**Kick-off memo: enclosed case packing cell**

An integrator is fitting out a packing line at one customer's plant, where cartons are still put into cases by hand. They need an enclosed cell in which a two-axis parallel robot loads open cases from above. We expect to build about 30 a year, each adapted to its site.

**The job**
- Cartons of 74 x 138 x 120 mm arrive two abreast, 830 mm above the floor.
- Cases of 310 x 290 x 255 mm, with 145 mm flaps standing up, arrive at right angles to the line and leave along it, on rollers 530 mm high.
- Each case takes two layers of eight cartons (3.5 kg a layer) and a card pad on top.
- Eight cases a minute, two shifts a day.
- The robot moves 10 kg, gripper included, over a field 800 mm wide and 500 mm high, so that it can take other goods later.

**The site**
- Dry hall with card dust. The floor is up to 10 mm out of level.
- Everything fits within 5,200 x 3,000 mm and under a 3,100 mm ceiling, and weighs less than 1,600 kg.
- Supply is 400 V three-phase at 16 A, and air at 6 bar. Some sites bring both from overhead.
- The integrator wants a flat place on the roof for 10 kg of their own equipment.

**Safety**
- Nobody may reach the moving robot. Opening a door, or reaching in along with the cases, must stop it first.
- A stop must not drop the goods.
- The integrator will assess the finished line to ISO 13849-1 and ISO 13855.

**Cost and making**
This is a middle-priced machine: cost matters, but not ahead of uptime. We are a sheet-metal and machine shop. Our press brake folds 2.5 m, our laser table is 1.25 m wide, and 30 a year will not pay for moulds or dies.

# The design

**What eight cases a minute asks of each pick**

Eight cases hold 128 cartons. Picked singly, each move gets 0.47 s; four at a time, 1.9 s; as whole layers, 3.75 s. I take whole layers, with one suction cup per carton.

A layer measures 296 x 276 mm, and a case with 3 mm walls is 304 x 284 mm inside. That leaves 4 mm a side, so the case must be located, its flaps held out and the gripper kept level.

The robot could also lay the card pads, but that makes 24 moves a minute, or 2.5 s each. A separate pad station at the outfeed does it instead.

**Two lines side by side**

With belts and cases in line, 3.14 m of belt plus 2.23 m of rollers from the queue stop onward comes to 5.37 m, over the limit. I set them in parallel, with the robot swinging across. The belt stands higher, so its frame overlaps the roller channel by 34 mm and the centres are only 412 mm apart.

**Links long enough for the bottom of a case**

The shoulders hang 2,530 mm up and 330 mm apart. For the first layer the wrist pins go 1,237 mm below them. At the field's lower corner the farther pin is √(515² + 1,237²) = 1,340 mm from its shoulder. Links of 450 and 950 mm reach 1,400 mm; an 850 mm forearm would fall short. Over the whole field the upper arms work from 27° above level to 88° below, inside a range of 30° and 90°.

A third motor could level the gripper, but its mass would ride on the platform. Two parallelograms of rods do it from the frame. The lower rod is steel tube, 19.05 x 1.5 mm. It buckles at π²EI/L² = 7.4 kN, against an estimated 5.2 kN if the tool is blocked at peak torque.

**Shoulders, arms and roof**

| At each shoulder | Available | Needed |
|---|---|---|
| Continuous torque | 4.8 N m x 30 x 0.9 = 130 N m | about 68 N m |
| Peak torque | 250 N m | about 136 N m |
| Brake | 12 N m x 30 = 360 N m | about 60 N m to hold the load |

The needs are estimates at 20 picks a minute, still to be tested. The reducer's tapered rollers carry one side of the arm and a flange bearing the other.

Upper arms are pairs of 19 mm aluminium plates, milled so that hub and bearing seats share a set-up. Forearms are paired carbon tubes with bonded aluminium ends. Pivots are ground 42CrMo4 pins in sealed 6004 bearings, which suit card dust.

Two roof beams of 76.2 x 50.8 x 4.8 mm tube carry the robot. Of an estimated 160 kg at mid-span, the beam nearer the motors takes about 110 kg. It sees 1,080 N x 1,544 mm / 4, or 24 MPa, and sags 0.9 mm. That is dead weight only: the robot's acceleration loads and the fatigue of the beams' welds have still to be calculated. A steel plate across them gives the integrator a flat place.

**Holding the case and the layer**

A stop halts the case, and a cylinder with foam pads presses it against a fixed anvil. Fixed ploughs could spread the side flaps but not both end ones, so four blades swing into the corners and open all four.

The first belt meters four rows, then stops. That batch waits at a gate until the pick place is clear.

Changing cases takes at most about 2.8 s: 0.5 s to lift the blades, 444 mm at 0.275 m/s or more, 0.2 s to clamp and 0.5 s to lower the blades. It happens once in 7.5 s, mostly while the robot fetches the next layer.

At 0.7 bar of vacuum a cup holds about 75 N; a carton weighs 4.3 N.

**Keeping people out, and the load up**

Five doors have locking magnets that release only after the drives have stopped. The worst-placed lock bar sees 500 N x 187 mm on 38.1 x 12.7 mm steel, or 91 MPa.

Cases enter and leave through light curtains, each muted by two crossed beams, and only for an expected case. The exit curtain is 571 mm from the load. At 1.6 m/s that allows 0.36 s to stop, before any allowance for the curtain's resolution.

At a stop the air axes vent, and spring locks hold the gate and the pad head. Both vacuum ejectors branch off ahead of the dump valve and open without current, so the cups keep sucking. The safety relay also watches both shoulder encoders, since the end buffers alone do not keep the tool inside the guards.

Six fixed panes close the pad station above and below its doors and side pane, where a hand could otherwise reach past them. It stays open over the line, and for up to 146 mm above the floor. Regulator plates are meant to hold its traverse and head to 75 N, about 1.5 bar on a 25 mm bore; that setting isn't in the model yet, which gives both 290 N.

**A frame our machines can make**

A one-piece corner post would be 2,727 mm long, too long for the brake. Each is two lengths of folded 3 mm steel, butt-welded at the waist rail. The outfeed wall's lower panel would unfold to about 1,340 mm, so it becomes two pans.

The other families follow the same shop:
- Brackets, channels and steel guards: laser-cut, most of them folded.
- Frames and stands: sawn tube, drilled in jigs, with rivet nuts set after coating.
- Windows and clear guards: polycarbonate, routed, most with oversize screw holes for heat growth.
- Drive shafts, pivot pins and sleeves: turned.

Motors, reducers, rollers, chain, cylinders, nose bars and electrical units are bought.

**Power, air and cables**

The control box stands behind the rear doors. Shoulder cables climb the rear outfeed post and cross under the roof. Field cables and hoses lie in a tray beneath the rollers. The tool's hose and lead follow the rear arm, with a loop beside each joint. A slot high in the rear infeed post admits an overhead supply. Its bare edge could cut the lines, so a rubber strip covers it. A lug welded inside the post takes their weight, by clips that come in the kit for such a site.

**Assembly and service**

The coated cabinet is levelled and anchored first. Roller lines, belts and pad station follow, then the roof beams and robot, the controls, and last the guards and doors. The shoulders are dowelled to two ties before their beam clamps are drawn tight, which fixes their spacing.

Sprung axles let one roller out alone. The second belt's shaft slots are open at the end, because the control box stands too close behind its gearmotor for a sideways pull.

**Check against the brief**

| Target | Verdict |
|---|---|
| 8 cases/min, two shifts | To be tested; the time and torque budgets close |
| 10 kg with gripper | To be tested at speed |
| Field 800 x 500 mm | Reach met by the linkage; low down, the belt, fences and case guides leave free only the case and the pick place |
| Carton, case and line sizes | Met: belt 830 mm, rollers 530 mm; two layers and a pad reach 246 mm up a 255 mm case |
| Card dust | To be tested: the pivot bearings are sealed, but chains and photocells will collect dust |
| 5,200 x 3,000 x 3,100 mm | Met: about 4,630 x 2,635 x 2,818 mm with the doors shut, with supply plug and clamp bolts, and 2,925 mm wide while a rear door stands open at 90°. A spur of thirteen rollers, like the other short sections, would make that 2,925 + 89 = 3,014 mm, so it has twelve and its own channels. Its 1,064 mm still hold three cases |
| Under 1,600 kg | Estimated at 1,200 to 1,400 kg; to be weighed |
| Floor 10 mm out | Met: stands adjust 13.5 mm each way; the cabinet lifts 14 mm from its highest corner |
| 400 V, 16 A, 6 bar | Power met: about 5 kW, or 8 kVA at a power factor of 0.65, against 11 kVA available. Air not shown: the cylinders' forces are reckoned at 6 bar, but the flow that they and the ejectors draw must be added up before release |
| Overhead supply | Met: the post slot has a rubber edge, and a lug below it takes the lines' weight |
| 10 kg on the roof | Met: 98 N x 430 mm / 4 on 245 x 4.76 mm puts 11 MPa in the plate, against about 235 MPa at yield for mild steel |
| No reach to the moving robot | Missed until screens close the gap under the rollers, 813 mm from the load. To be tested: stopping time at the exit curtain |
| Goods held at a stop | Met while plant air lasts; if it fails, only check valves hold the vacuum, to be tested |
| ISO 13849-1, ISO 13855 | To be assessed |
| Middle price | Not costed; parts and shop hours must be priced before release |
| 30 a year, no moulds or dies | Met: our own parts are cut, folded, machined or welded, and the rest are bought |
| Brake 2.5 m, laser table 1.25 m | Met: longest fold 2,139 mm; widest blank about 1,236 mm, a thin margin |

Three weak spots remain. A hand can reach in under the rollers, above the cable tray, toward the stop cylinders. At the infeed, the load above a case's flaps is √(536² + 85² + 605²) = 813 mm from that gap, within an arm's 850 mm. Before release, fixed screens must close it at both cabinet walls. How they are cut round the rollers' gearbox, its tray and the lines in the cable tray, and what holds them, has still to be worked out; the model doesn't have them. The pad stop's cylinder stands outside any such screen, so a steel cover on its tray encloses it up to 5 mm below the rollers. Over the line, the pad station relies on low force instead of full guarding. Before release, contact force and pinch points must be measured there, and a light curtain added if they can injure a hand. Another carton size needs a new cup plate, a new product stop and reset guides.

design.py (build123d, millimetres) builds the pieces and their assembly, and ends with product, the parts list, where each made piece names the folder of its shop programs. Its other words: bodies: what moves as one, the first standing still; joins: how the copies of a body hold; joints: a tree, each at 0 in the pose drawn; stops: copies that meet at the end of a range; loops: pins that close a linkage; couples: gears, screws, belts and cables; cables: drawn only; order: each copy with the way it comes from, and how far; show: about six seconds of the product at work; stands: false if it is held, hung or bolted down; mounted: what a wall, door or bench holds; carries: the load of its use; yearly: how many are made in a year; spec: the ratings, loads, sizes and flows of such a product; drives: what moves each axis; tools: tool points with their payload. Part 1 of 7:

FILE: design.py
"""Enclosed top-loading case packer with a two-axis parallel robot.

X runs along the conveyors, Y across them, Z up; the origin is on the floor under the middle of the cabinet.
"""
import math
from collections import defaultdict
from contextlib import contextmanager

from build123d import *


# ---------------------------------------------------------------- stock and threads
SKIN, SHEET, HEAVY, PANE = 1.52, 3.04, 3.42, 4.76
PLATE_6, PLATE_10, PLATE_13, PLATE_16, PLATE_19 = 6.35, 9.53, 12.7, 15.875, 19.05
WALL = 3  # of frame tubes
BEND = 1.25  # inside radius of every fold, in thicknesses
LEAD_IN = 0.5  # chamfer at the mouth of every seat
PITCH = {3: 0.5, 4: 0.7, 5: 0.8, 6: 1.0, 8: 1.25, 10: 1.5, 12: 1.75, 16: 2.0, 20: 2.5}
CLEAR = {3: 3.4, 4: 4.5, 5: 5.5, 6: 6.6, 8: 9.0, 10: 11.0, 12: 13.5, 16: 17.5, 20: 22.0}
WASHER_M5, WASHER_M6 = (10, 5.3, 1), (12, 6.4, 1.6)
RIVET_NUT = {5: (7, 10), 6: (9, 12), 8: (11, 15)}  # in tube walls: diameter and length as set
WELD_NUT = {6: (10, 5), 8: (14, 6.5)}  # DIN 928, inside folded channels: flats and height
X, Y, Z = Vector(1, 0, 0), Vector(0, 1, 0), Vector(0, 0, 1)
SIDES = (-1, 1)

# ---------------------------------------------------------------- cabinet
LENGTH, WIDTH, HEIGHT = 1470, 1700, 2800
POST, CHAMFER = 150, 90
RAIL_D, RAIL_H = 50.8, 63.5
SILL_Z, WAIST_Z, TOP_Z = 70, 1640, HEIGHT - RAIL_H  # undersides of the three rails
SPLICE_Z = WAIST_Z + RAIL_H  # posts are longer than the brake: two lengths, butt welded here
POST_LINE = [(RAIL_D, POST), (0, POST), (0, CHAMFER), (CHAMFER, 0), (POST, 0), (POST, RAIL_D)]
POST_SLOT, POST_SLOT_AT = (110, 30), (54, 36, 205)  # entry for an overhead supply in the far post: x, y, drop from the top
SUPPLY_LUG, SUPPLY_LUG_Z, SUPPLY_LUG_PITCH = (38.1, 90, PLATE_6), 2435, 50  # inside that post, for clips that take the weight of the lines
SHOE_T, JACK_AT, ANCHOR_AT = 31.75, (68, 68), (124, 124)  # the anchor stands inside the cabinet, clear of the post
RAIL_L = LENGTH - 2 * POST
END_RAIL_L = WIDTH - 2 * POST - 2 * RAIL_H
UPRIGHT_X = (END_RAIL_L + RAIL_H) / 2
PANEL_D, PANEL_SCREW_X = 38, 480
PANEL_GAP, SHIM = 1.9, 24  # room for coats and welding between a panel and its frame; a shim fills it at each screw
PANEL_SCREWS = (-PANEL_SCREW_X, 0, PANEL_SCREW_X)
UPPER_H, LOWER_H = TOP_Z - SPLICE_Z - PANEL_GAP, WAIST_Z - SILL_Z - RAIL_H - PANEL_GAP
LOWER_Z = SILL_Z + RAIL_H
WINDOW, END_WINDOW, WINDOW_Z, WINDOW_RIM = (1134, 628), (1230, 628), 2059, 18  # over the black frames
FRAME_T, PANE_LAP = PLATE_6, 4  # a frame's thickness, and how far the pane reaches beyond it

LEAF_W, LEAF_H, LEAF_D, DOOR_GAP = 532, 1232, 25, 3
DOOR_X, DOOR_Z = LEAF_W / 2 + 2, 328
END_DOOR_X, END_DOOR_Z = 318, 268
INFILL, INFILL_Z, INFILL_R = (405, 1075), 654, 12
DOOR_WINDOW, DOOR_WINDOW_Z, DOOR_RIM = (360, 830), 710, 25
HANDLE, HANDLE_X, HANDLE_Z, HANDLE_PITCH = (28, 14, 150), 223, 647, 110
HINGE_ZS, HINGE_H, HINGE_R, HINGE_WING, HINGE_T, DOOR_SWING = (117, 607, 1097), 48, 7, 20, 4, 120
LEAF_TUBE, STILE_END = (50.8, 19.05, 1.5), SKIN + 2  # a closed frame of tubes is welded into each leaf against twist
STILE_X, LEAF_BACK = LEAF_W / 2 - SKIN - LEAF_TUBE[0] / 2, SKIN + LEAF_TUBE[1]
SWITCH, SWITCH_PITCH = (33, 90, 20), DOOR_Z - END_DOOR_Z  # the locking magnet behind each leaf's free stile
ARMATURE, ARMATURE_Z, ARMATURE_PITCH = (33, 80, RAIL_D - LEAF_BACK - SWITCH[2]), 1185, 50  # its counterpart on the stile
LOCK_BAR, LOCK_BAR_Z = (38.1, 290, PLATE_13), 1550  # welded to the waist rail, it carries the magnet: 500 N give 90 MPa
STOP_BAR, STOP_BAR_Z = (38.1, 275, PLATE_10), 216  # welded to the sill, it carries the buffer that the stile's foot shuts on
DOOR_BUFFER_D, DOOR_BUFFER_Z, DOOR_BUFFER_STUD = 20, 342, 9
JAMB, JAMB_ZS, JAMB_SCREW_Y, JAMB_SCREW_ZS = (25.4, 50.8, 2), (330, 1480), 31, (400, 1410)  # a tube behind the hinges
END_SPLIT = 16  # the outfeed wall is wider than the laser's table: two pans meet here
PORTAL, PORTAL_SCREWS = (-595, -8, 220, 1500), (-PANEL_SCREW_X, -110)  # case opening: from, to, sill, head
PORTAL_LAP, PORTAL_PANE_ZS = 19, ((240, 860, 1480), (600, 1040, 1480))  # its pane, and the screws on either side
GUARD_W, GUARD_Z, SKIRT_LAP = 1380, (140, 1690), 30  # infeed guard, and the skirt that closes it under the conveyors
CASE_WAY, CASE_WAY_ZS, GUARD_GAP = 168, (560, 985), 5  # half width, foot and head of the cases' way through both guards
GUARD_SCREW_ZS, GUARD_TOP_XS, GUARD_HOLE = (300, 900, 1560), (-300, 20, 340), 7.5
COLUMN_SCREWS, COLUMN_BOLT_ZS = (430, 590), (870, 1230, 1590)  # a steel pan beside the belt carries the controls and the guard's edge
CURTAIN, CURTAIN_SCREWS, CURTAIN_LEAD, CURTAIN_OFF = (14, 460, 20), (-210, 80, 180), 150, 9  # light curtains over the whole of that way
CURTAIN_Z = CASE_WAY_ZS[0] + CURTAIN[1] / 2
ENTRY_X, EXIT_X = -745, LENGTH / 2 - SKIN - PANE - CURTAIN[2] / 2  # the planes of their beams
MOUTH_X, ENTRY_ROOF, ENTRY_FLANGE, ENTRY_SIDE_Z = -1040, 1025, (356, 38), 760  # a steel tunnel keeps arms 890 from the robot's load
ENTRY_FOOT_XS, ENTRY_SIDE_SCREWS, ENTRY_BOLT_PITCH = (-850, -725), ((-1000, 790), (-715, 790), (-715, 690)), 240
# Two beams mute each curtain. They cross behind it, and stand 156 apart in its plane: an arm trips the curtain before it covers both.
# A case covers both from 39 before the entry curtain until its tail is 39 past the exit curtain, or 129 past the entry one
MUTING_IN, MUTING_ANGLE, MUTING_Z = 45, 30, 600
MUTING_XS = (ENTRY_X + MUTING_IN, EXIT_X - MUTING_IN)
MUTING_WING, MUTING_HEAD, MUTING_HORN, MUTING_FOOT_ZS = (38, 26), 22, 34, (465, 520)
MUTING_SCREW_Z, MUTING_SCREW_PITCH, MUTING_SLOT, MUTING_SPACER = 480, 150, 10, (180, 25.4, PANE)  # the spacer clears the axles' ends

# ---------------------------------------------------------------- roof beams and hangers
BEAM_X, BEAM_W, BEAM_H, BEAM_TOP, BEAM_WALL = 215, 76.2, 50.8, 2795, 4.8
BEAM_END, BEAM_BOLT_PITCH = (150, 57.15), 116
BEAM_L = WIDTH - 2 * (RAIL_D + PLATE_16 + PANEL_GAP + PLATE_10)
HANGER_Y, CLAMP_PLATE, CLAMP_PITCH = 130, (127, 140), 92
RISER = (101.6, 76.2, 130)
BRIDGE = (560, 139.7)
BRIDGE_TOP = BEAM_TOP - BEAM_H - PLATE_16 - RISER[1]
ROOF_PLATE, ROOF_PLATE_Y, ROOF_PLATE_PITCH = (500, 245), 388, 200
JUNCTION, JUNCTION_PITCH = (110, 110, 28), 84

# ---------------------------------------------------------------- linkage and tool
SHOULDER_Y, SHOULDER_Z = 165, 2530
UPPER_ARM, FOREARM, WRIST_PITCH = 450, 950, 100
ARM_UP, ARM_DOWN = 30, 90  # shoulder travel above and below level
LEVEL_UP, LEVEL_OUT = (-70, 139), 140  # offsets of the upper and the lower levelling rod
ARM_GAP, HUB_R, ELBOW_R, ARM_RIB = 57.15, 55, 33, 13
ARM_FACE = ARM_GAP / 2 + PLATE_19
ARM_WINDOWS, ARM_STAY_X, STAY_D, STAY_THREAD = ((68, 160), (174, 258), (292, 404)), 275, 22.225, 18
ZERO_PIN_X = 59  # with the arm level, a pin of 8 passes through the support cheek into it and sets the encoder's zero
HUB_D, HUB_BORE, HUB_PILOT, HUB_PILOT_L = 100, 36, 50, 8
HUB_CIRCLE, HUB_SCREWS, HUB_DOWEL_DEPTH = 80, 6, 16  # reducer output after ISO 9409-1-80-6-M8, with its 8 mm dowel
STUB_FLANGE, STUB_D, STUB_HOLE, STUB_END = 8, 30, 36, 166
CHEEK_X, CHEEK_SCREW_PITCH, CHEEK_DOWEL_PITCH, CHEEK_EAR = 110, 90, 40, 22
DOWEL_PRESS, DOWEL_SLIP = 7.98, 8.02
CHEEK_TOP = BRIDGE_TOP - PLATE_16 - SHOULDER_Z
BUFFER_D, BUFFER_W, BUFFER_BAR, BUFFER_LOW = 63.5, 25, 28.575, (86, -112)  # two rings a stop take 50 J in 9 mm
BUFFER_SEAT, BUFFER_SPIGOT, WIDE_WASHER = 22, 18, (37, 13, 3)
SHOULDER_TIE, SHOULDER_TIE_PITCH = (184, 101.6, PLATE_13), (156, 64)  # dowelled to both shoulders, it keeps them 330 apart and in one plane
REDUCER_PILOT, REDUCER_FLANGE, REDUCER_FLANGE_T, REDUCER_PITCH, REDUCER_D = 120, 140, 15, 114, 115
REDUCER_L, ADAPTER_L, RATIO = 166, 50, 30
OUTPUT_OUT = CHEEK_X + PLATE_19 - ARM_FACE - ARM_GAP  # output face ahead of the mounting face
MOTOR_SQUARE, MOTOR_PILOT, MOTOR_CIRCLE, MOTOR_SHAFT = 130, 110, 145, 22  # 130 frame servo flange
MOTOR_FLANGE_T, MOTOR_L, ENCODER_L, MOTOR_PLUG_ZS = 13, 205, 30, (150, 190)
DUCT, DUCT_LIP, DUCT_TOP, DUCT_X, DUCT_SCREW_PITCH = (375, 100, 90), 45, 60, 148, 28

BEARING_BORE, BEARING_D, BEARING_W, BEARING_SEAT, BEARING_SHOULDER = 20, 42, 12, 41.98, 35  # 6004-2RS in an N7 seat
PIN_D, PIN_THREAD, PIN_THREAD_L = 19.99, 16, 28
SLEEVE_D, SLEEVE_BORE, SPACER_L = 25, 20.1, 12
EYE_D, EYE_W, EYE_REACH, SPIGOT_L = 38, 20, 40, 45
TUBE_D, TUBE_BORE, BOND = 25, 22, 0.15
EYE_X = ARM_FACE + SPACER_L + EYE_W / 2
PIN_L = 2 * (EYE_X + EYE_W / 2) - 1
BALL_W, ROD_END_REACH, ROD_END_SHANK = 16, 54, 33  # M12 rod end after ISO 12240-4, series K
CRANK_R, EAR_R = 30, 17
WASHER_T = 2.5
CRANK_FACE = BALL_W / 2 + WASHER_T + PLATE_16
ROD_D, ROD_WALL, ROD_SET, INSERT_HEAD, INSERT_L = 19.05, 1.5, 36, 6, 30
BLOCK, BLOCK_DROP, BLOCK_SCREW = (ARM_GAP, 63.5, 76.2), 48, (13, 18)
TOOL_CIRCLE, TOOL_PILOT, TOOL_DOWEL = 50, 31.5, 6  # ISO 9409-1-50-4-M6
STEM_D, STEM_BORE, STEM_FLANGE, STEM_FLANGE_T, STEM_PILOT_L, STEM_HOLE = 38, 34, 63, 10, 5, 24
DROP, CUP_DROP, CUP_D = 640, 70, 40  # wrist pins to cup lips, long enough for a case's lowest layer; cup plate to cup lips
STEM_L = DROP - CUP_DROP - PLATE_10 - BLOCK_DROP - 2 * STEM_FLANGE_T
BOX, BOXES = (74, 138, 120), (4, 2)  # one layer of goods
CUP_SPOTS = [((i - 1.5) * BOX[0], s * BOX[1] / 2) for i in range(BOXES[0]) for s in SIDES]
CUP_PLATE, CUP_WINDOW = (256, 172), (76, 26)
MANIFOLD, MANIFOLD_X, MANIFOLD_PORT_PITCH, MANIFOLD_PITCH = (84, 31.75, 25.4), -82, 14, 68
GALLERY_L, GALLERY_THREAD, PORT_THREAD = 67, 10, 7
EJECTOR, EJECTOR_X, EJECTOR_PITCH = (64, 30, 70), 86, 74
TOOL_LINES, ARM_CLIP_RISE, CLIP_FOOT, CLIP_W = ((5, 10), (8, 22)), 14, 5, 14  # the tool's lead and hose: diameter, and height over a tube
FOREARM_CLIPS, STEM_CLIP = (200, FOREARM - 200), 300

# ---------------------------------------------------------------- cases and goods
LINE_Y, BELT_Y, ROLLER_TOP, BELT_TOP = -247, 165, 530, 830
CASE, CASE_WALL, FLAP, FLAP_SPREAD = (310, 290, 255), 3, 145, (5.3, 3.6)  # side and end flaps lean out so far on the blades
LOWEST, LIFT_HEIGHT = ROLLER_TOP + CASE_WALL + BOX[2], 500  # the cup lips over a case's first layer, and their rise to clear the fences
WRIST = (LINE_Y, LOWEST + 7 + DROP)

# ---------------------------------------------------------------- flange bearing UCF205
UCF, UCF_PITCH, UCF_FOOT, UCF_L, UCF_BORE = 95, 70, 13, 35, 25

# ---------------------------------------------------------------- roller conveyors
FRAME_W, CHANNEL_Z, FLANGE = 446, 325, 30
ROLLER_D, ROLLER_PITCH, ROLLER_SPAN, AXLE_FLATS = 50, 88.7, (-190, 155), 11  # a loop of 28 links is taut at a pitch of 88.9
AXLE_Z = ROLLER_TOP - ROLLER_D / 2
NEAR_TOP, FAR_TOP = AXLE_Z + 22, AXLE_Z + 42  # the drive side's channel carries the chains' cover
SHORT, LONG, SPUR_ROLLERS = 13, 23, 12  # rollers in a section; a thirteenth on the spur would make the cell too wide with a rear door open
SECTION_NAMES = {SHORT: "Short", LONG: "Long", SPUR_ROLLERS: "Spur"}
LINE_START, SPUR_X, MIDDLE_STAND_X = -2402, -1648, -900
LUG, LUG_Z, LUG_PITCH, LUG_OUT = (25.4, 110, PLATE_6), 445, 70, 14  # couples a section to the next
CHAIN_YS, SPROCKET_R, ROLLER_HUB_R = (174, 198), 24.3, 13  # 14 teeth
CHAIN_W, CHAIN_H, CHAIN_INNER, CHAIN_T = 17, 11.8, 7.75, 8.5  # ISO 606 08B-1: over the pins, over and between the plates, roller
QUEUE_GAP, STEP_SPROCKET_R = 11, 16.3  # past the queue stop, 10 teeth run the rollers 1.4 times as fast, which parts two cases
STEP_PITCH = 88.3  # of the two rollers that the loop of 26 links joins there: it is taut at 88.53
CHAIN_GUARD_Y, CHAIN_GUARD_TOP, CHAIN_GUARD_LAP, SPROCKET_HOLE, CAP_IN = 160.5, 478, 5, 65, 4  # closes the chains in from below
COVER_Y, COVER_BOTTOM, COVER_EDGE, COVER_SCREW_Y, COVER_SLOT = 157.5, 466, 221, 209, 32  # a comb; with it off, they lie open from above
POST_GAPS = {(SHORT, -1): (2, 11), (SHORT, 1): (2, 6, 11), (LONG, -1): (4, 9, 19), (LONG, 1): (4, 9, 19),
             (SPUR_ROLLERS, -1): (2, 10), (SPUR_ROLLERS, 1): (2, 10)}  # counted between the rollers
COVER_GAPS, PROP_GAPS = {SHORT: (1, 5, 11), LONG: (2, 12, 22), SPUR_ROLLERS: (1, 5, 11)}, (7, 9, SHORT + 18)  # there the loop runs on the inner row, clear of nuts and heads
MOTOR_GAP = {SHORT: 7, LONG: 6, SPUR_ROLLERS: 7}
TIE_Z, TIE_D = 370, 22.225
STAND_IN, STAND_PITCH, STAND_SCREW_Y = 70, 96, FRAME_W / 2 - 17
GUSSET, GUSSET_FOOT, GUSSET_NECK = (140, 130), 60, 30
GUSSET_BOLT_DROPS, GUSSET_TILT = (45, 110), 25  # it tilts on the lower bolt; the upper one locks it in a curved slot
LEG, LEG_BOTTOM, LEG_DROP, LEG_BOLT_ZS = (50.8, 38.1), 70, 15, (100, 150)
NUT_BAR = (25.4, 80, PLATE_10)  # inside each leg
SOCK_TOP, SOCK_D, FOOT = 185, 36, (130, 50.8)
CROSSBAR, CROSSBAR_Z = 38.1, 234
TRAY_W = 110
GUIDE_Z, GUIDE_BAR, GUIDE_GAP = 575, (25.4, 6.35), 148
GUIDE_POST, GUIDE_POST_Z, GUIDE_SCREW_ZS = (31.75, 19.05), 440, (455, 485)
ROD, ROD_HOLE, GUIDE_ROD_L, MIDDLE_ROD_L, SHORT_ROD_L, POST_HEAD = 12.7, 12.8, 150, 90, 62, 22
SHORT_RAIL, SPUR_RAIL = (-60, 1090), (-60, 1090 - ROLLER_PITCH)
CORNER_R, CORNER_RAIL = 100, (1070 - ROLLER_PITCH, 610)
LONG_RAIL, OUTFEED_RAIL_X = (ENTRY_X + 15, EXIT_X - 15), 1365  # no rail crosses a curtain's beams
SPUR_GAPS, CORNER_GAP, CORNER_TAPER = (195, 140), 172, 2  # the lanes are wide where a case turns, and the rails close in after it
INFEED_RAIL, INFEED_TAPER = (-2330, -800), 0.5
NIP_BAR = (ROLLER_SPAN[1] - ROLLER_SPAN[0], 12.7, 19.05)  # fills the gap at the spur's last roller
SENSOR_POST, SENSOR_POST_LAP, SENSOR_RISE = (25.4, 210, PLATE_6), 20, 170
QUEUE_CELL_GAP = 10
CABLE_TRAY, CABLE_TRAY_W, CABLE_TRAY_LIP, CABLE_TRAY_PITCH = (-1200, 1240), 300, 25, 200
TIE_SLOT, TIE_SLOT_PITCH, TIE_SLOTS = (20, 6), (400, 80), (6, 4)  # of its perforation, only the slots that take cable ties
GEARBOX, GEARBOX_AXIS, WORM_AXIS, GEARBOX_FEET = (120, 86, 144), 84, 34, (80, 64)  # worm gearbox, size 50
GEARMOTOR_D, GEARMOTOR_L, HOLLOW_L, KEY = 136, 225, 92, (8, 7, 4)
SPROCKET_HUB, SPROCKET_SPACER = 22, (32, 25.1, 18)
GEARBOX_Y = CHAIN_YS[0] - SPROCKET_HUB - SPROCKET_SPACER[2] - HOLLOW_L / 2

# ---------------------------------------------------------------- product belts
BELT_W, BELT_T, PULLEY_D, PULLEY_L, SHAFT_BAR = 380, 1.5, 114.3, 390, 25.4
CROWN, CROWN_L = 0.6, 95  # each end of a pulley tapers, so that the belt tracks
PULLEY_Z = BELT_TOP - BELT_T - PULLEY_D / 2
BELT_FRAME_Z, BELT_FRAME_TOP, BELT_FLANGE = 619, BELT_TOP - BELT_T - SHEET, 25
BELTS = {"first": ((-2686, -1691), (-2604, -1800)), "second": ((-1689, 450), (-1573, 380))}  # frame's ends, and its two pulleys
BELT_DRIVEN = {"first": -1, "second": 1}  # each is driven and tensioned at its outer end, and meets the other over a nose bar
BED_IN, BED_SCREW_Y, TAKE_UP = 40, 209, 20  # the driven pulley's travel each way
JACK_BLOCK, JACK_RISE, JACK_L, BEARING_NUT_BAR = (19.05, 31.75, 25.4), 10, 70, (92, 19.05, PLATE_10)
TRANSFER_X = (BELTS["first"][0][1] + BELTS["second"][0][0]) / 2
NOSE_D, NOSE_L, NOSE_W, NOSE_GAP, NOSE_SCREW_XS = 16, 384, 54, 4, (20, 44)  # 23 mm lie undriven between the belts
BELT_STAND_X, BELT_LEG_XS, BELT_PROP_XS = -2539, (TRANSFER_X, 330), [LINE_START + gap * ROLLER_PITCH for gap in PROP_GAPS]
BELLY_W, BELLY_TAB, BELLY_TAB_XS = 382, 30, (200, 600, 950)  # outside the cabinet a pan closes each belt's frames from below
NIP_GAP, DRUM_GUARD_FOOT, DRUM_GUARD_NUT, DRUM_GUARD_PITCH = 5, 50, 30, 240  # a plate closes their open end, and is set to the drum
BELT_TIE_IN, BELT_TIE_Z = 220, 660
BELT_GEARBOX_Y, TORQUE_SCREW_Z, TORQUE_SCREW_PITCH = 318, 645, 60
FENCE, FENCE_T, FENCE_Z, FLARE, FLARE_ANGLE = (870, 150), 1.9, 922, 100, 24
FENCE_XS, FENCE_POST_XS, FENCE_SCREW_PITCH, FENCE_PAD_T = (-2545, -1517, -494), (113, 670), 90, PANE
FENCE_GAPS = ((175, 175), (175, 141), (141, 141))  # at the start and end of each pair: the second closes in evenly to the width of a layer
CLINCH_STUD_L, CLINCH_HOLE = 16, 6  # a flush-head stud M6 takes a hole of 6.00 to 6.08
FENCE_POST, FENCE_POST_Z, FENCE_SCREW_ZS = (38.1, 19.05), 625, (690, 740)
TUNNEL, TUNNEL_IN, PILLAR_H = (-1370, -688), 70, 170  # a clear lid over the lane keeps hands 850 from the gate
GATE_X, BRACKET_W, BRACKET_SCREWS = -480, 130, (80, 50)
GATE_STROKE, GATE_BLADE, GATE_LOW = 125, (260, 125), 10  # shut, the blade ends just above the belt

# ---------------------------------------------------------------- case station
STROKE, CYLINDER, CYLINDER_DEAD, CYLINDER_PLATE, CYLINDER_SCREW_PITCH = 50, (93, 42), 38, (6, 10), 32
CYLINDER_H = STROKE + CYLINDER_DEAD + sum(CYLINDER_PLATE)
ROD_LOCK, ROD_LOCK_BACK = (48, 20, 50), 65  # on the gate's and the pad head's cylinder, so far behind the rod's end of the body
STOP_W, STOP_FOOT, STOP_H = 160, 28, ROLLER_TOP - 5 - CHANNEL_Z - CYLINDER_H
STOP_COVER, STOP_COVER_XS = (196, AXLE_Z - ROLLER_D / 2 - 5 - CHANNEL_Z, SHEET), (-STOP_FOOT - 4, 50)  # round the pad stop's cylinder
PUSHER, CLAMP_Z, CLAMP_X = (200, 60, PLATE_6), 700, -10
CLAMP_PAD, CLAMP_PAD_PITCH, CLAMP_SQUEEZE = (70, 50, 8), 120, 2.5
ANVIL_FACE, ANVIL_H, ANVIL_FOOT, ANVIL_SCREW_XS, ANVIL_PITCH = 160, 60, 34, (-214, 140), 30
ANVIL_LEAD, ANVIL_LEAD_ANGLE = 80, 6
GALLOWS_XS, GALLOWS_W, GALLOWS_SCREW_ZS = (-250, 222), 19, (645, 695)
BLADE_Y, BLADE_Z, BUSH_D, ACTUATOR_PITCH = 165, ROLLER_TOP + CASE[2] + FLAP + 35, 16, 30
BLADE_XS, BLADE_ZS, BLADE_WING = (86, 136, 160), (10, -50, -126), 50  # inner edge, tip and wing; top, foot of the wing and tip

# ---------------------------------------------------------------- pad station
TUBE = 50.8
STATION_X, STATION_HALF, STATION_LEG_YS = 1419, 264, (-966, -580)
CASE_STOPS = {"case stop": CASE[0] / 2, "queue stop": CASE[0] / 2 - 5 * ROLLER_PITCH, "pad stop": STATION_X + CASE[0] / 2}  # their faces
STATION_BASE_Z, STATION_TOP, STATION_SHELF = 92, 1340, 470
STATION_FRONT, STATION_BASE_END, STATION_TOP_END = STATION_LEG_YS[0] - TUBE / 2, -220, -40
TUBE_CAP = (1.5, 12)  # closes the open ends of its tubes: head and shank
STATION_FEET_YS, FOOT_PAD = (STATION_LEG_YS[0], LINE_Y), (38.1, 50.8, PLATE_16)
TRAVERSE_X, TRAVERSE_YS, TRAVERSE_STROKE, TRAVERSE, TRAVERSE_PITCH = 120, (-842, -152), 500, (60, 48, 62), 44
PAD_STROKE, HEAD_PLATE, HEAD_CUPS = 200, (190, 170), (150, 130)
PAD, PAD_STACK, PAD_Y, PAD_TOP = (280, 260), 300, LINE_Y - TRAVERSE_STROKE, ROLLER_TOP + CASE_WALL + 2 * BOX[2] + 3
STACK_TOP, PAD_SENSOR, PAD_SENSOR_PITCH = 880, (54, 30, 22), 40
PAD_SENSOR_AT, PAD_LEVEL_AT = (-85, 275), (-85, 394)  # the upper one holds the top of the stack at the pick level
PAD_GUIDE, PAD_GUIDE_FOOT, PAD_GUIDE_PITCH, MAGAZINE_W, MAGAZINE_T = (236, 412), 42, 160, 390, PLATE_10
LIFT_STROKE, LIFT_FLANGE, LIFT_PITCH = 300, (140, 60, 10), 118
CARRIER_X, CARRIER_Y, CARRIER_END, CARRIER_PITCH, CARRIER_LINES = 190, -700, (64, 24, 14), 52, (-17.5, -10.5, -3.5, 3.5, 10.5, 17.5)  # energy chain
HOOD_TOP, HOOD_SCREW_X, HOOD_SCREWS = 1583, 180, (-385, 0, 385)
GUARD_DOOR_Z, GUARD_DOOR_H, GUARD_HINGE_ZS, GUARD_WING, GUARD_HINGE_PITCH, CATCH_Z = 636, 445, (720, 1000), 34, 28, 860
STATION_PANE_LAP, STATION_PANE_ZS = 18, [z + s * GUARD_HINGE_PITCH / 2 for s, z in zip(SIDES, GUARD_HINGE_ZS)]  # the fixed pane opposite the side door
STATION_FILLS = {"Low": (STATION_BASE_Z + TUBE + DOOR_GAP, GUARD_DOOR_Z - DOOR_GAP),
                 "High": (GUARD_DOOR_Z + GUARD_DOOR_H + DOOR_GAP, STATION_TOP - TUBE - DOOR_GAP)}  # fixed panes below and above the doors: from, to
FILL_SCREW_IN = 35
FINGER_PULL, COUNTERSINK, STRIKER = 22, 13.6, (10, 40, 2)

# ---------------------------------------------------------------- controls
BEARER_X, CONTROL_BOX, CONTROL_BOX_Y, CONTROL_BOX_PITCH = 250, (800, 210, 600), 565, 130
PLINTH_L, PLINTH_H = 190, 225  # lifts the box into the opening of the rear doors, above their stops
BACK_PLATE, BACK_PLATE_Y, BACK_PLATE_PITCH = (750, 540), 14, (710, 500)
CONSOLE, CONSOLE_AT, CONSOLE_PITCH, STOP_BUTTON_AT, CONSOLE_HOLE = (140, 320, 50), (-553, 1300), (100, 260), (0, -110), 20
CONSOLE_ENTRIES, CABLE_BUSH_L = ((0, 0), STOP_BUTTON_AT), 6  # bushed holes for the leads, behind the panel
MAIN_SWITCH, MAIN_SWITCH_AT, MAIN_SWITCH_PITCH = (90, 130, 80), (CONSOLE_AT[0], 1000), (60, 100)
STOP_BOX, STOP_BOX_BUTTON, STOP_BOX_FOOT, STOP_BOX_Z = (96, 64, 45), 48, 6, 1200
# Units on the back plate: width, height, depth, and their places (x, z) from its middle.
MODULES = {
    "Servo drive": ((70, 180, 170), [(-290, 110), (-205, 110)]),
    "Inverter": ((72, 145, 130), [(-110, 110), (-25, 110), (60, 110), (145, 110)]),
    "Braking resistor": ((36, 180, 60), [(310, 110)]),
    "Isolator": ((105, 90, 75), [(-288, -140)]),
    "Mains filter": ((50, 160, 85), [(-203, -140)]),
    "Contactor": ((45, 80, 90), [(-149, -140), (-98, -140)]),
    "Drive breakers": ((108, 90, 75), [(-15, -140)]),
    "Power supply": ((60, 125, 115), [(80, -140)]),
    "Safety relay": ((68, 100, 115), [(155, -140)]),
    "Controller": ((130, 100, 75), [(262, -140)]),
    "Lift driver": ((24, 100, 100), [(350, -140)]),
    "Earth bar": ((22, 120, 40), [(-358, -140)]),
}
TAB = 8
AIR_UNITS = {"Valve block": ((190, 70, 60), (105, 430)), "Air unit": ((110, 170, 70), (105, 200))}  # on the box's side, at (y, z)
VENT, VENT_HOLE, VENTS = (116, 116, 45), 92, {"Filter fan": (105, 130), "Outlet filter": (105, 470)}  # on its other side


# ================================================================ sketches and features
def outline(corners):
    """A face through corners (x, y) or (x, y, radius)."""
    points, runs = [Vector(c[0], c[1]) for c in corners], []
    for k, corner in enumerate(corners):
        here = points[k]
        back, on = (points[k - 1] - here).normalized(), (points[(k + 1) % len(points)] - here).normalized()
        radius = corner[2] if len(corner) > 2 else 0
        half = math.radians(back.get_angle(on)) / 2
        reach = radius / math.tan(half) if radius else 0
        crown = here + (back + on).normalized() * (radius / math.sin(half) - radius) if radius else None
        runs.append((here + back * reach, crown, here + on * reach))
    edges = []
    for (start, crown, end), following in zip(runs, runs[1:] + runs[:1]):
        if crown is not None:
            edges.append(Edge.make_three_point_arc(start, crown, end))
        if (following[0] - end).length > 1e-6:
            edges.append(Edge.make_line(end, following[0]))
    face = Face(Wire(edges))
    return face if face.normal_at().Z > 0 else -face


def oblong(w, h, radius=0, at=(0, 0)):
    return outline([(at[0] + i * w / 2, at[1] + j * h / 2, radius) for i, j in ((-1, -1), (1, -1), (1, 1), (-1, 1))])


def box_section(w, h, wall):
    return Face(oblong(w, h, 2 * wall).outer_wire(), [oblong(w - 2 * wall, h - 2 * wall, wall).outer_wire()])


def folded(line, t, radius=None):
    """Section of a folded sheet: one face runs through the points of line, and the metal lies to its left."""
    radius = radius or BEND * t
    points = [Vector(*p) for p in line]
    ways = [(b - a).normalized() for a, b in zip(points, points[1:])]
    near, far = [], []
    for point, before, after in zip(points, ways[:1] + ways, ways + ways[-1:]):
        turn = before.cross(after).Z
        other = point + Z.cross(before + after) * (t / (1 + before.dot(after)))
        radii = (0, 0) if abs(turn) < 1e-9 else (radius + t, radius) if turn > 0 else (radius, radius + t)
        near.append((point.X, point.Y, radii[0]))
        far.append((other.X, other.Y, radii[1]))
    return outline(near + far[::-1])


def wrap(*circles):
    """The face that a taut band makes round circles (x, y, radius), listed anticlockwise."""
    normals = []
    for (x0, y0, r0), (x1, y1, r1) in zip(circles, circles[1:] + circles[:1]):
        normals.append(math.atan2(y1 - y0, x1 - x0) - math.acos((r0 - r1) / math.hypot(x1 - x0, y1 - y0)))

    def rim(circle, angle):
        return Vector(circle[0] + circle[2] * math.cos(angle), circle[1] + circle[2] * math.sin(angle))

    edges = []
    for k, circle in enumerate(circles):
        start, sweep = normals[k - 1], (normals[k] - normals[k - 1]) % math.tau
        edges.append(Edge.make_three_point_arc(*(rim(circle, start + f * sweep) for f in (0, 0.5, 1))))
        edges.append(Edge.make_line(rim(circle, normals[k]), rim(circles[(k + 1) % len(circles)], normals[k])))
    return Face(Wire(edges))


def band(circles, t):
    return Face(wrap(*((x, y, r + t) for x, y, r in circles)).outer_wire(), [wrap(*circles).outer_wire()])


def spin(profile, mode=Mode.ADD):
    """Revolves a profile of (radius, z) about Z."""
    revolve(Plane.XZ * outline(profile), Axis.Z, mode=mode)


def block(x, y, z, mode=Mode.ADD):
    """A box between the given (from, to) on each axis."""
    with Locations((sum(x) / 2, sum(y) / 2, sum(z) / 2)):
        Box(abs(x[1] - x[0]), abs(y[1] - y[0]), abs(z[1] - z[0]), mode=mode)


def boss(points, out, d, height, mode=Mode.ADD):
    with Locations(*[Plane(p, z_dir=out) for p in points]):
        Cylinder(d / 2, height, align=(Align.CENTER, Align.CENTER, Align.MIN), mode=mode)


def holes(points, out, d, depth):
    """Holes from points on a face that looks along out."""
    if points:
        boss(points, -out, d, depth, Mode.SUBTRACT)


def lead_ins(points, out, d):
    with Locations(*[Plane(p, z_dir=-out) for p in points]):
        Cone(d / 2 + LEAD_IN, d / 2, LEAD_IN, align=(Align.CENTER, Align.CENTER, Align.MIN), mode=Mode.SUBTRACT)


def tapped(points, out, d, depth):
    """Blind threads, with the core hole three pitches deeper."""
    holes(points, out, d, depth)
    holes(points, out, round(d - PITCH[d], 1), depth + 3 * PITCH[d])


def grid(dx, dy, at=(0, 0)):
    return [(at[0] + i * dx / 2, at[1] + j * dy / 2) for i in (SIDES if dx else (0,)) for j in (SIDES if dy else (0,))]


def shifted(a, b):
    return (a[0] + b[0], a[1] + b[1])


def ring(d, count, start=0):
    return [(d / 2 * math.cos(a), d / 2 * math.sin(a)) for a in (math.radians(start + 360 * k / count) for k in range(count))]


def level(points, z):
    return [(x, y, z) for x, y in points]


def upright(points, y):
    return [(x, y, z) for x, z in points]


def pan(width, height, depth, t=SKIN):
    """A panel on the XZ plane with all four edges folded toward +Y; the corners are notched."""
    notch = (BEND + 2) * t
    extrude(Plane.YZ * folded([(depth, height), (0, height), (0, 0), (depth, 0)], t), width / 2 - notch, both=True)
    sides = folded([(-width / 2, depth), (-width / 2, 0), (width / 2, 0), (width / 2, depth)], t)
    extrude(Plane.XY.offset(notch) * sides, height - 2 * notch)


def opening(size, at, radius=5, t=SKIN):
    extrude(Plane.XZ * oblong(*size, radius, at), 2 * t, both=True, mode=Mode.SUBTRACT)


def drilled_bar(size, points, d):
    """A length of flat bar lying on z = 0, with one pattern of holes."""
    with BuildPart() as part:
        extrude(oblong(size[0], size[1]), size[2])
        with Locations(*points):
            Hole(d / 2)
    return part.part


def plain_tube(w, h, wall, length):
    with BuildPart() as part:
        extrude(box_section(w, h, wall), length)
    return part.part


def round_tube(d, bore, length):
    with BuildPart() as part:
        with BuildSketch():
            Circle(d / 2)
            Circle(bore / 2, mode=Mode.SUBTRACT)
        extrude(amount=length)
    return part.part


def turned(profile):
    with BuildPart() as part:
        spin(profile)
    return part.part


# ================================================================ cabinet
def post_plan(radius):
    return outline([(x, y, radius) for x, y in POST_LINE])


def jamb_nuts(out):
    """On a post's return flange, which looks along X or Y."""
    return [out * POST + (X + Y - out) * JAMB_SCREW_Y + Z * (z - SILL_Z) for z in JAMB_SCREW_ZS]


def make_lower_post():
    with BuildPart() as part:
        extrude(folded(POST_LINE, SHEET), SPLICE_Z - SILL_Z)
        for out in (X, Y):
            holes(jamb_nuts(out), out, RIVET_NUT[6][0], SHEET)
    return part.part


def make_upper_post():
    with BuildPart() as part:
        extrude(folded(POST_LINE, SHEET), HEIGHT - SHEET - SPLICE_Z)
    return part.part


def make_cable_post():
    with BuildPart() as part:
        add(make_upper_post())
        with BuildSketch(Plane((*POST_SLOT_AT[:2], HEIGHT - SPLICE_Z - POST_SLOT_AT[2]), Z, X + Y)):
            SlotOverall(*POST_SLOT)
        extrude(amount=2 * SHEET, both=True, mode=Mode.SUBTRACT)
    return part.part


def make_supply_lug():
    return drilled_bar(SUPPLY_LUG, grid(0, SUPPLY_LUG_PITCH, (6, 0)), CLEAR[6])


def make_post_cap():
    with BuildPart() as part:
        extrude(post_plan(6), SHEET)
    return part.part


def make_post_base():
    with BuildPart() as part:
        extrude(post_plan(6), PLATE_10)
        with Locations(JACK_AT):
            Hole(CLEAR[20] / 2)
    return part.part


def make_shoe():
    with BuildPart() as part:
        extrude(outline([*((x, y, 6) for x, y in POST_LINE[1:-1]), (POST, POST, POST - ANCHOR_AT[0])]), SHOE_T)
        with Locations(JACK_AT):
            Hole(20 / 2)
        with Locations(ANCHOR_AT):
            Hole(CLEAR[16] / 2)  # M16 floor anchor
    return part.part


def rail_spots(xs, z):
    return [(x, RAIL_D / 2, z) for x in xs]


def rail(length, above, below, behind=()):
    """A rail along X, its outer face on y = 0, drilled for the rivet nuts of the panels above, below and behind it."""
    with BuildPart() as part:
        extrude(Plane.YZ * Pos(RAIL_D / 2, RAIL_H / 2) * box_section(RAIL_D, RAIL_H, WALL), length / 2, both=True)
        holes(rail_spots(above, RAIL_H), Z, RIVET_NUT[6][0], 2 * WALL)
        holes(rail_spots(below, 0), -Z, RIVET_NUT[6][0], 2 * WALL)
        holes(behind, Y, RIVET_NUT[6][0], 2 * WALL)
    return part.part


SURROUND_SCREWS = [-PANEL_SCREW_X, -PANEL_SCREW_X / 3, PANEL_SCREW_X / 3, PANEL_SCREW_X]
END_SURROUND_SCREWS = [PANEL_SCREW_X / 3, PANEL_SCREW_X]
OUTFEED_SCREWS, INFEED_SCREWS = [*PORTAL_SCREWS, *END_SURROUND_SCREWS], [-y for y in COLUMN_SCREWS]
GUARD_TOP_NUTS = [(x, RAIL_D, RAIL_H / 2) for x in GUARD_TOP_XS]


def make_rail():
    return rail(RAIL_L, PANEL_SCREWS, SURROUND_SCREWS)


def make_top_rail():
    return rail(RAIL_L, (), PANEL_SCREWS)


def make_end_rail():
    return rail(END_RAIL_L, {*PANEL_SCREWS, *OUTFEED_SCREWS, *INFEED_SCREWS}, OUTFEED_SCREWS + INFEED_SCREWS, GUARD_TOP_NUTS)


def make_end_top_rail():
    return rail(END_RAIL_L, (), PANEL_SCREWS)


UPRIGHT_NUTS = [(0, RAIL_D, z - SILL_Z) for z in GUARD_SCREW_ZS]
UPRIGHT_JAMB_NUTS = [(-RAIL_H / 2, JAMB_SCREW_Y, z - SILL_Z) for z in JAMB_SCREW_ZS]


def make_upright():
    with BuildPart() as part:
        extrude(Pos(0, RAIL_D / 2) * box_section(RAIL_H, RAIL_D, WALL), HEIGHT - SILL_Z)
        holes(UPRIGHT_NUTS, Y, RIVET_NUT[6][0], 2 * WALL)
        holes(UPRIGHT_JAMB_NUTS, -X, RIVET_NUT[6][0], 2 * WALL)
    return part.part


STOP_BOX_NUTS = upright(grid(0, GUARD_HINGE_PITCH, (0, STOP_BOX_Z - SILL_Z)), 0)


def make_button_upright():
    """The front upright of the infeed wall, which carries a stop button."""
    with BuildPart() as part:
        add(make_upright())
        holes(STOP_BOX_NUTS, -Y, RIVET_NUT[5][0], 2 * WALL)
    return part.part


def make_lock_bar():
    """The end door hangs one pitch lower than the others, and takes the lower two holes."""
    return drilled_bar(LOCK_BAR, [(0, DOOR_Z + ARMATURE_Z - LOCK_BAR_Z + (0.5 - k) * SWITCH_PITCH) for k in range(3)], CLEAR[6])


def make_stop_bar():
    return drilled_bar(STOP_BAR, [(0, DOOR_BUFFER_Z - STOP_BAR_Z)], 6)


def make_jamb():
    with BuildPart() as part:
        extrude(box_section(*JAMB), JAMB_ZS[1] - JAMB_ZS[0])
        holes([(JAMB[0] / 2, JAMB_SCREW_Y - SKIN - JAMB[1] / 2, z - JAMB_ZS[0]) for z in JAMB_SCREW_ZS], X, CLEAR[6], JAMB[0])
    return part.part


def shim(size, xs, d):
    """Its slots open toward -Y; the fitter takes a thicker or thinner one to suit the gap."""
    with BuildPart() as part:
        with BuildSketch():
            Rectangle(*size)
            with Locations(*[(x, -size[1] / 2) for x in xs]):
                SlotCenterToCenter(size[1], d, rotation=90, mode=Mode.SUBTRACT)
        extrude(amount=PANEL_GAP)
    return part.part


def make_panel_shim():
    return shim((SHIM, SHIM), [0], CLEAR[6])


def make_beam_shim():
    return shim((BEAM_END[0], BEAM_H), [s * BEAM_BOLT_PITCH / 2 for s in SIDES], CLEAR[12])


def window_screws(size, rim, at=(0, 0)):
    """Screw places along the middle of a window frame: four along each long side, or three if the window is upright."""
    w, h = size[0] - rim, size[1] - rim
    shares = (-0.45, -0.15, 0.15, 0.45) if w > h else (-0.45, 0, 0.45)
    spots = [(f * w, s * h / 2) if w > h else (s * w / 2, f * h) for f in shares for s in SIDES]
    return [(at[0] + x, at[1] + y) for x, y in spots]


def glaze(size, rim, at):
    """The light and the screw holes of a window in a panel."""
    opening((size[0] - 2 * rim, size[1] - 2 * rim), at)
    holes(upright(window_screws(size, rim, at), 0), -Y, CLEAR[5], SKIN)


def flange_holes(top, bottom, height):
    holes(rail_spots(top, height), Z, CLEAR[6], SKIN)
    holes(rail_spots(bottom, 0), -Z, CLEAR[6], SKIN)


def jamb_holes(width, hands):
    for hand in hands:
        holes([(hand * width / 2, JAMB_SCREW_Y, z - LOWER_Z) for z in JAMB_SCREW_ZS], hand * X, CLEAR[6], SKIN)


def band_panel(width, window):
    with BuildPart() as part:
        pan(width - 2 * PANEL_GAP, UPPER_H, PANEL_D)
        glaze(window, WINDOW_RIM, (0, WINDOW_Z - SPLICE_Z))
        flange_holes(PANEL_SCREWS, PANEL_SCREWS, UPPER_H)
    return part.part


def make_band_panel():
    return band_panel(RAIL_L, WINDOW)


def make_end_band_panel():
    return band_panel(END_RAIL_L, END_WINDOW)


def window_frame(size, rim):
    with BuildPart() as part:
        with BuildSketch():
            RectangleRounded(*size, 8)
            RectangleRounded(size[0] - 2 * rim, size[1] - 2 * rim, 5, mode=Mode.SUBTRACT)
        extrude(amount=FRAME_T)
        with Locations(*window_screws(size, rim)):
            Hole(5 / 2)
    return part.part


def pane(size, rim):
    with BuildPart() as part:
        extrude(oblong(size[0] + 2 * PANE_LAP, size[1] + 2 * PANE_LAP, 8), PANE)
        with Locations(*window_screws(size, rim)):
            Hole(CLEAR[6] / 2)  # oversize: the pane grows with heat
    return part.part


def make_window_frame():
    return window_frame(WINDOW, WINDOW_RIM)


def make_end_window_frame():
    return window_frame(END_WINDOW, WINDOW_RIM)


def make_door_window_frame():
    return window_frame(DOOR_WINDOW, DOOR_RIM)


def make_pane():
    return pane(WINDOW, WINDOW_RIM)


def make_end_pane():
    return pane(END_WINDOW, WINDOW_RIM)


def make_door_pane():
    return pane(DOOR_WINDOW, DOOR_RIM)


def make_door_surround():
    width = RAIL_L - 2 * PANEL_GAP
    with BuildPart() as part:
        pan(width, LOWER_H, PANEL_D)
        jamb_holes(width, SIDES)
        opening((2 * (DOOR_X + DOOR_GAP) + LEAF_W, LEAF_H + 2 * DOOR_GAP), (0, DOOR_Z + LEAF_H / 2 - LOWER_Z), 2)
        flange_holes(SURROUND_SCREWS, PANEL_SCREWS, LOWER_H)
    return part.part


END_PAN_X = (END_RAIL_L / 2 + END_SPLIT - PANEL_GAP / 2) / 2
PORTAL_X = (END_SPLIT - END_RAIL_L / 2 + PANEL_GAP / 2) / 2


def make_end_surround():
    width, screws = END_RAIL_L / 2 - END_SPLIT - 1.5 * PANEL_GAP, [x - END_PAN_X for x in END_SURROUND_SCREWS]
    with BuildPart() as part:
        pan(width, LOWER_H, PANEL_D)
        jamb_holes(width, [1])
        opening((LEAF_W + 2 * DOOR_GAP, LEAF_H + 2 * DOOR_GAP), (END_DOOR_X - END_PAN_X, END_DOOR_Z + LEAF_H / 2 - LOWER_Z), 2)
        flange_holes(screws, screws, LOWER_H)
    return part.part


EXIT_CURTAIN_SPOTS = grid(2 * (CASE_WAY + CURTAIN_OFF), 0, (LINE_Y, CURTAIN_Z))


def curtain_screws(*spots):
    return [(x, z + rise) for x, z in spots for rise in CURTAIN_SCREWS]


def case_way(bottom):
    """A guard's edge in (y, z): up the near channel, round the case, and down to the chains' cover."""
    (foot, head), side, ledge = CASE_WAY_ZS, LINE_Y - FRAME_W / 2 - 2 * GUARD_GAP, ROLLER_TOP + GUARD_GAP
    return [(side, bottom, 5), (side, ledge, 5), (LINE_Y - CASE_WAY, ledge, 5), (LINE_Y - CASE_WAY, head, 10), (LINE_Y + CASE_WAY, head, 10),
            (LINE_Y + CASE_WAY, foot, 5)]


PORTAL_PANE_SCREWS = [(x + s * PORTAL_LAP / 2, z) for s, x, zs in zip(SIDES, PORTAL, PORTAL_PANE_ZS) for z in zs]


def make_portal_pane():
    left, right, sill, head = (edge + s * PORTAL_LAP for edge, s in zip(PORTAL, 2 * SIDES))
    with BuildPart() as part:
        extrude(outline([(left, sill, 8), *case_way(sill), (right, CASE_WAY_ZS[0], 8), (right, head, 8), (left, head, 8)]), PANE)
        with Locations(*PORTAL_PANE_SCREWS, *curtain_screws(*EXIT_CURTAIN_SPOTS)):
            Hole(CLEAR[6] / 2)
    return part.part


def make_case_portal():
    left, right, sill, head = PORTAL
    screws = [x - PORTAL_X for x in PORTAL_SCREWS]
    with BuildPart() as part:
        pan(END_RAIL_L / 2 + END_SPLIT - 1.5 * PANEL_GAP, LOWER_H, PANEL_D)
        opening((right - left, head - sill), ((left + right) / 2 - PORTAL_X, (sill + head) / 2 - LOWER_Z))
        flange_holes(screws, screws, LOWER_H)
        holes([(x - PORTAL_X, 0, z - LOWER_Z) for x, z in PORTAL_PANE_SCREWS], -Y, CLEAR[5], SKIN)
    return part.part


def door_leaf(hand):
    """hand is -1 for a leaf hinged on its left, 1 on its right."""
    with BuildPart() as part:
        pan(LEAF_W, LEAF_H, LEAF_D)
        glaze(DOOR_WINDOW, DOOR_RIM, (0, DOOR_WINDOW_Z))
        holes(upright(grid(0, HANDLE_PITCH, (-hand * HANDLE_X, HANDLE_Z)), 0), -Y, CLEAR[5], SKIN)
        holes(upright(grid(0, ARMATURE_PITCH, (-hand * STILE_X, ARMATURE_Z)), 0), -Y, CLEAR[5], SKIN)
    return part.part


def make_left_leaf():
    return door_leaf(-1)


def make_right_leaf():
    return door_leaf(1)


def make_leaf_stile():
    """As it stands at a leaf's +X edge; the screws of the handle and of the armature pass through it."""
    spots = grid(0, HANDLE_PITCH, (HANDLE_X - STILE_X, HANDLE_Z - STILE_END)) + grid(0, ARMATURE_PITCH, (0, ARMATURE_Z - STILE_END))
    with BuildPart() as part:
        extrude(box_section(*LEAF_TUBE), LEAF_H - 2 * STILE_END)
        holes(upright(spots, LEAF_TUBE[1] / 2), Y, CLEAR[5], LEAF_TUBE[1])
    return part.part

def make_leaf_rail():
    with BuildPart() as part:
        extrude(box_section(*LEAF_TUBE), STILE_X - LEAF_TUBE[0] / 2, both=True)
        holes([(0, LEAF_TUBE[1] / 2, 0)], Y, CLEAR[5], 2 * LEAF_TUBE[2])  # vent for welding
    return part.part


def make_door_infill():
    with BuildPart() as part:
        extrude(Plane.XZ * oblong(*INFILL, INFILL_R, (0, INFILL_Z)), SKIN, dir=Y)
        glaze(DOOR_WINDOW, DOOR_RIM, (0, DOOR_WINDOW_Z))
    return part.part


# Seen from outside, the x of the infeed guard and its skirt is the machine's -y.
SKIRT_SIDES = (LINE_Y - FRAME_W / 2 - 2 * GUARD_GAP - SKIRT_LAP, BELT_Y + FRAME_W / 2 + GUARD_GAP + SKIRT_LAP)
SKIRT_TOPS = (CROSSBAR_Z + CROSSBAR / 2 - GUARD_GAP, BELT_FRAME_Z - GUARD_GAP)
SKIRT_SCREWS = [(s * SKIRT_LAP / 2 - y, z) for s, y, top in zip(SIDES, SKIRT_SIDES, SKIRT_TOPS) for z in (GUARD_Z[0] + 20, top - 20)]
STOP_BOX_SCREWS = grid(0, GUARD_HINGE_PITCH)
COLUMN_YS = (SKIRT_SIDES[1] - SKIRT_LAP, END_RAIL_L / 2 - PANEL_GAP)
COLUMN_Y, COLUMN_BOLTS = sum(COLUMN_YS) / 2, [(SKIRT_SCREWS[-1][0], z) for z in COLUMN_BOLT_ZS]
CONSOLE_UNITS = (("Operator panel", CONSOLE_AT, CONSOLE_PITCH), ("Main switch", MAIN_SWITCH_AT, MAIN_SWITCH_PITCH))
GUARD_SCREWS = [*((UPRIGHT_X, z) for z in GUARD_SCREW_ZS), *((x, WAIST_Z + RAIL_H / 2) for x in GUARD_TOP_XS)]
ENTRY_BOLT_Z = ENTRY_ROOF + ENTRY_FLANGE[1] - 14
ENTRY_BOLTS = grid(ENTRY_BOLT_PITCH, 0, (-LINE_Y, ENTRY_BOLT_Z))
ENTRY_NEAR, ENTRY_FAR = FLANGE - FRAME_W / 2, BELT_Y - FRAME_W / 2 - LINE_Y  # from the line to the tunnel's walls
ENTRY_END = RAIL_D - LENGTH / 2 - (BEND + 2) * SHEET


def make_infeed_guard():
    """It follows both conveyors closely, and leaves only the cases' way and the belt's lane open. It is screwed to the upright, the waist rail,
    the control column and the tunnel, and carries nothing."""
    (bottom, top), half, lane = GUARD_Z, GUARD_W / 2, FENCE_GAPS[-1][0] + 2 * GUARD_GAP
    near, far, ledge, head = LINE_Y + ENTRY_FAR - SHEET, COLUMN_YS[0], BELT_TOP + GUARD_GAP, FENCE_Z + FENCE[1] / 2 + GUARD_GAP
    belt_way = [(near, CASE_WAY_ZS[1]), (near, ledge), (BELT_Y - lane, ledge), (BELT_Y - lane, head), (BELT_Y + lane, head), (BELT_Y + lane, ledge),
                (far, ledge), (far, bottom)]
    corners = [(-half, bottom, 8), *case_way(bottom)[:-2], *((y, z, 5) for y, z in belt_way), (SKIRT_SIDES[1], bottom, 8), (SKIRT_SIDES[1], top, 8), (-half, top, 8)]
    with BuildPart() as part:
        extrude(outline([(-y, z, radius) for y, z, radius in corners]), PANE)
        with Locations(*GUARD_SCREWS, (-LINE_Y - ENTRY_NEAR - CURTAIN[2] / 2, CURTAIN_Z + CURTAIN_LEAD), (UPRIGHT_X - STOP_BOX_BUTTON, STOP_BOX_Z)):
            Hole(GUARD_HOLE / 2)
        with Locations(*COLUMN_BOLTS, *ENTRY_BOLTS, *SKIRT_SCREWS):
            Hole(CLEAR[6] / 2)
    return part.part


def make_control_column():
    """A pan between the sill and the waist rail, its hollow side outward; its x is the machine's y."""
    def on_web(points):
        return [(-x - COLUMN_Y, 0, z - LOWER_Z) for x, z in points]

    screws = [y - COLUMN_Y for y in COLUMN_SCREWS]
    with BuildPart() as part:
        pan(COLUMN_YS[1] - COLUMN_YS[0], LOWER_H, PANEL_D)
        flange_holes(screws, screws, LOWER_H)
        holes(on_web([p for _, at, pitch in CONSOLE_UNITS for p in grid(*pitch, at)]), -Y, CLEAR[6], SKIN)
        holes(on_web(COLUMN_BOLTS + SKIRT_SCREWS[2:]), -Y, CLEAR[5], SKIN)
        holes(on_web([shifted(CONSOLE_AT, p) for p in CONSOLE_ENTRIES]), -Y, CONSOLE_HOLE, SKIN)
    return part.part


def make_entry_hood():
    """The tunnel's near wall and roof, about the line. Its foot lies on the near channel, and its flange against the guard."""
    rod, wall, tangent = SECTION_XS[1] + POST_GAPS[LONG, -1][0] * ROLLER_PITCH, RAIL_D - LENGTH / 2, NEAR_TOP + (BEND + 1) * SHEET
    section = folded([(-HALF_W, NEAR_TOP), (ENTRY_NEAR, NEAR_TOP), (ENTRY_NEAR, ENTRY_ROOF), (ENTRY_FAR, ENTRY_ROOF)], SHEET)
    flange = folded([(ENTRY_END, ENTRY_ROOF), (wall, ENTRY_ROOF), (wall, ENTRY_ROOF + ENTRY_FLANGE[1])], SHEET)
    notch = outline([(MOUTH_X, NEAR_TOP), (rod + 22, NEAR_TOP), (rod + 22, GUIDE_Z + ROD, 5), (rod - ROD, GUIDE_Z + ROD, 5), (rod - ROD, tangent + 1, 3), (MOUTH_X, tangent + 1)])
    with BuildPart() as part:
        extrude(Plane.YZ.offset(MOUTH_X) * section, ENTRY_END - MOUTH_X)
        extrude(Plane.XZ * flange, ENTRY_FLANGE[0] / 2, both=True)
        extrude(Plane.XZ * notch, HALF_W, mode=Mode.SUBTRACT)  # for the rod of the corner rail
        with BuildSketch(Plane.XZ):
            with Locations((MUTING_XS[0] + ENTRY_NEAR * math.tan(math.radians(MUTING_ANGLE)), MUTING_Z)):
                SlotOverall(36, 16)  # a muting beam passes here
        extrude(amount=HALF_W, mode=Mode.SUBTRACT)
        holes([(x, -COVER_SCREW_Y, NEAR_TOP) for x in ENTRY_FOOT_XS], -Z, CLEAR[6], SHEET)
        holes(upright(curtain_screws((ENTRY_X, CURTAIN_Z)), ENTRY_NEAR), Y, CLEAR[5], SHEET)
        holes([(wall, y, z) for y, z in grid(ENTRY_BOLT_PITCH, 0, (0, ENTRY_BOLT_Z))], X, CLEAR[5], SHEET)
    return part.part


def make_entry_side():
    """The tunnel's far wall, in x and z. It lies on the belt's frame, round a fence's post, and reaches down as the curtain's post."""
    post, foot, edge, notch = FENCE_XS[1] + FENCE_POST_XS[1], CASE_WAY_ZS[0] - GUARD_GAP, ENTRY_X - 30, FENCE_POST[0] / 2 + GUARD_GAP
    head = FENCE_Z + POST_HEAD + GUARD_GAP
    with BuildPart() as part:
        extrude(outline([(MOUTH_X, ENTRY_SIDE_Z, 5), (post - notch, ENTRY_SIDE_Z, 5), (post - notch, head, 3), (post + notch, head, 3), (post + notch, ENTRY_SIDE_Z, 5),
                         (edge, ENTRY_SIDE_Z, 5), (edge, foot, 5), (ENTRY_END, foot, 5), (ENTRY_END, ENTRY_ROOF), (MOUTH_X, ENTRY_ROOF)]), SHEET)
        with Locations(*ENTRY_SIDE_SCREWS):
            Hole(CLEAR[6] / 2)
        with Locations(*curtain_screws((ENTRY_X, CURTAIN_Z))):
            Hole(CLEAR[5] / 2)
    return part.part


MUTING_OUT = FRAME_W / 2 + MUTING_SPACER[2]
MUTING_WAY = Vector(1, 0).rotate(Axis.Z, -MUTING_ANGLE)
MUTING_KNEE = (MUTING_OUT + MUTING_HEAD * MUTING_WAY.Y) * math.tan(math.radians(MUTING_ANGLE)) - MUTING_HEAD * MUTING_WAY.X


def muting_wing(end):
    """The middle of a wing's inner face, its Z outward along the beam."""
    at, out = MUTING_KNEE * X + MUTING_HEAD * MUTING_WAY, Z.cross(MUTING_WAY)
    return Plane((end * at.X, at.Y, 0), Z, (end * out.X, out.Y, 0))
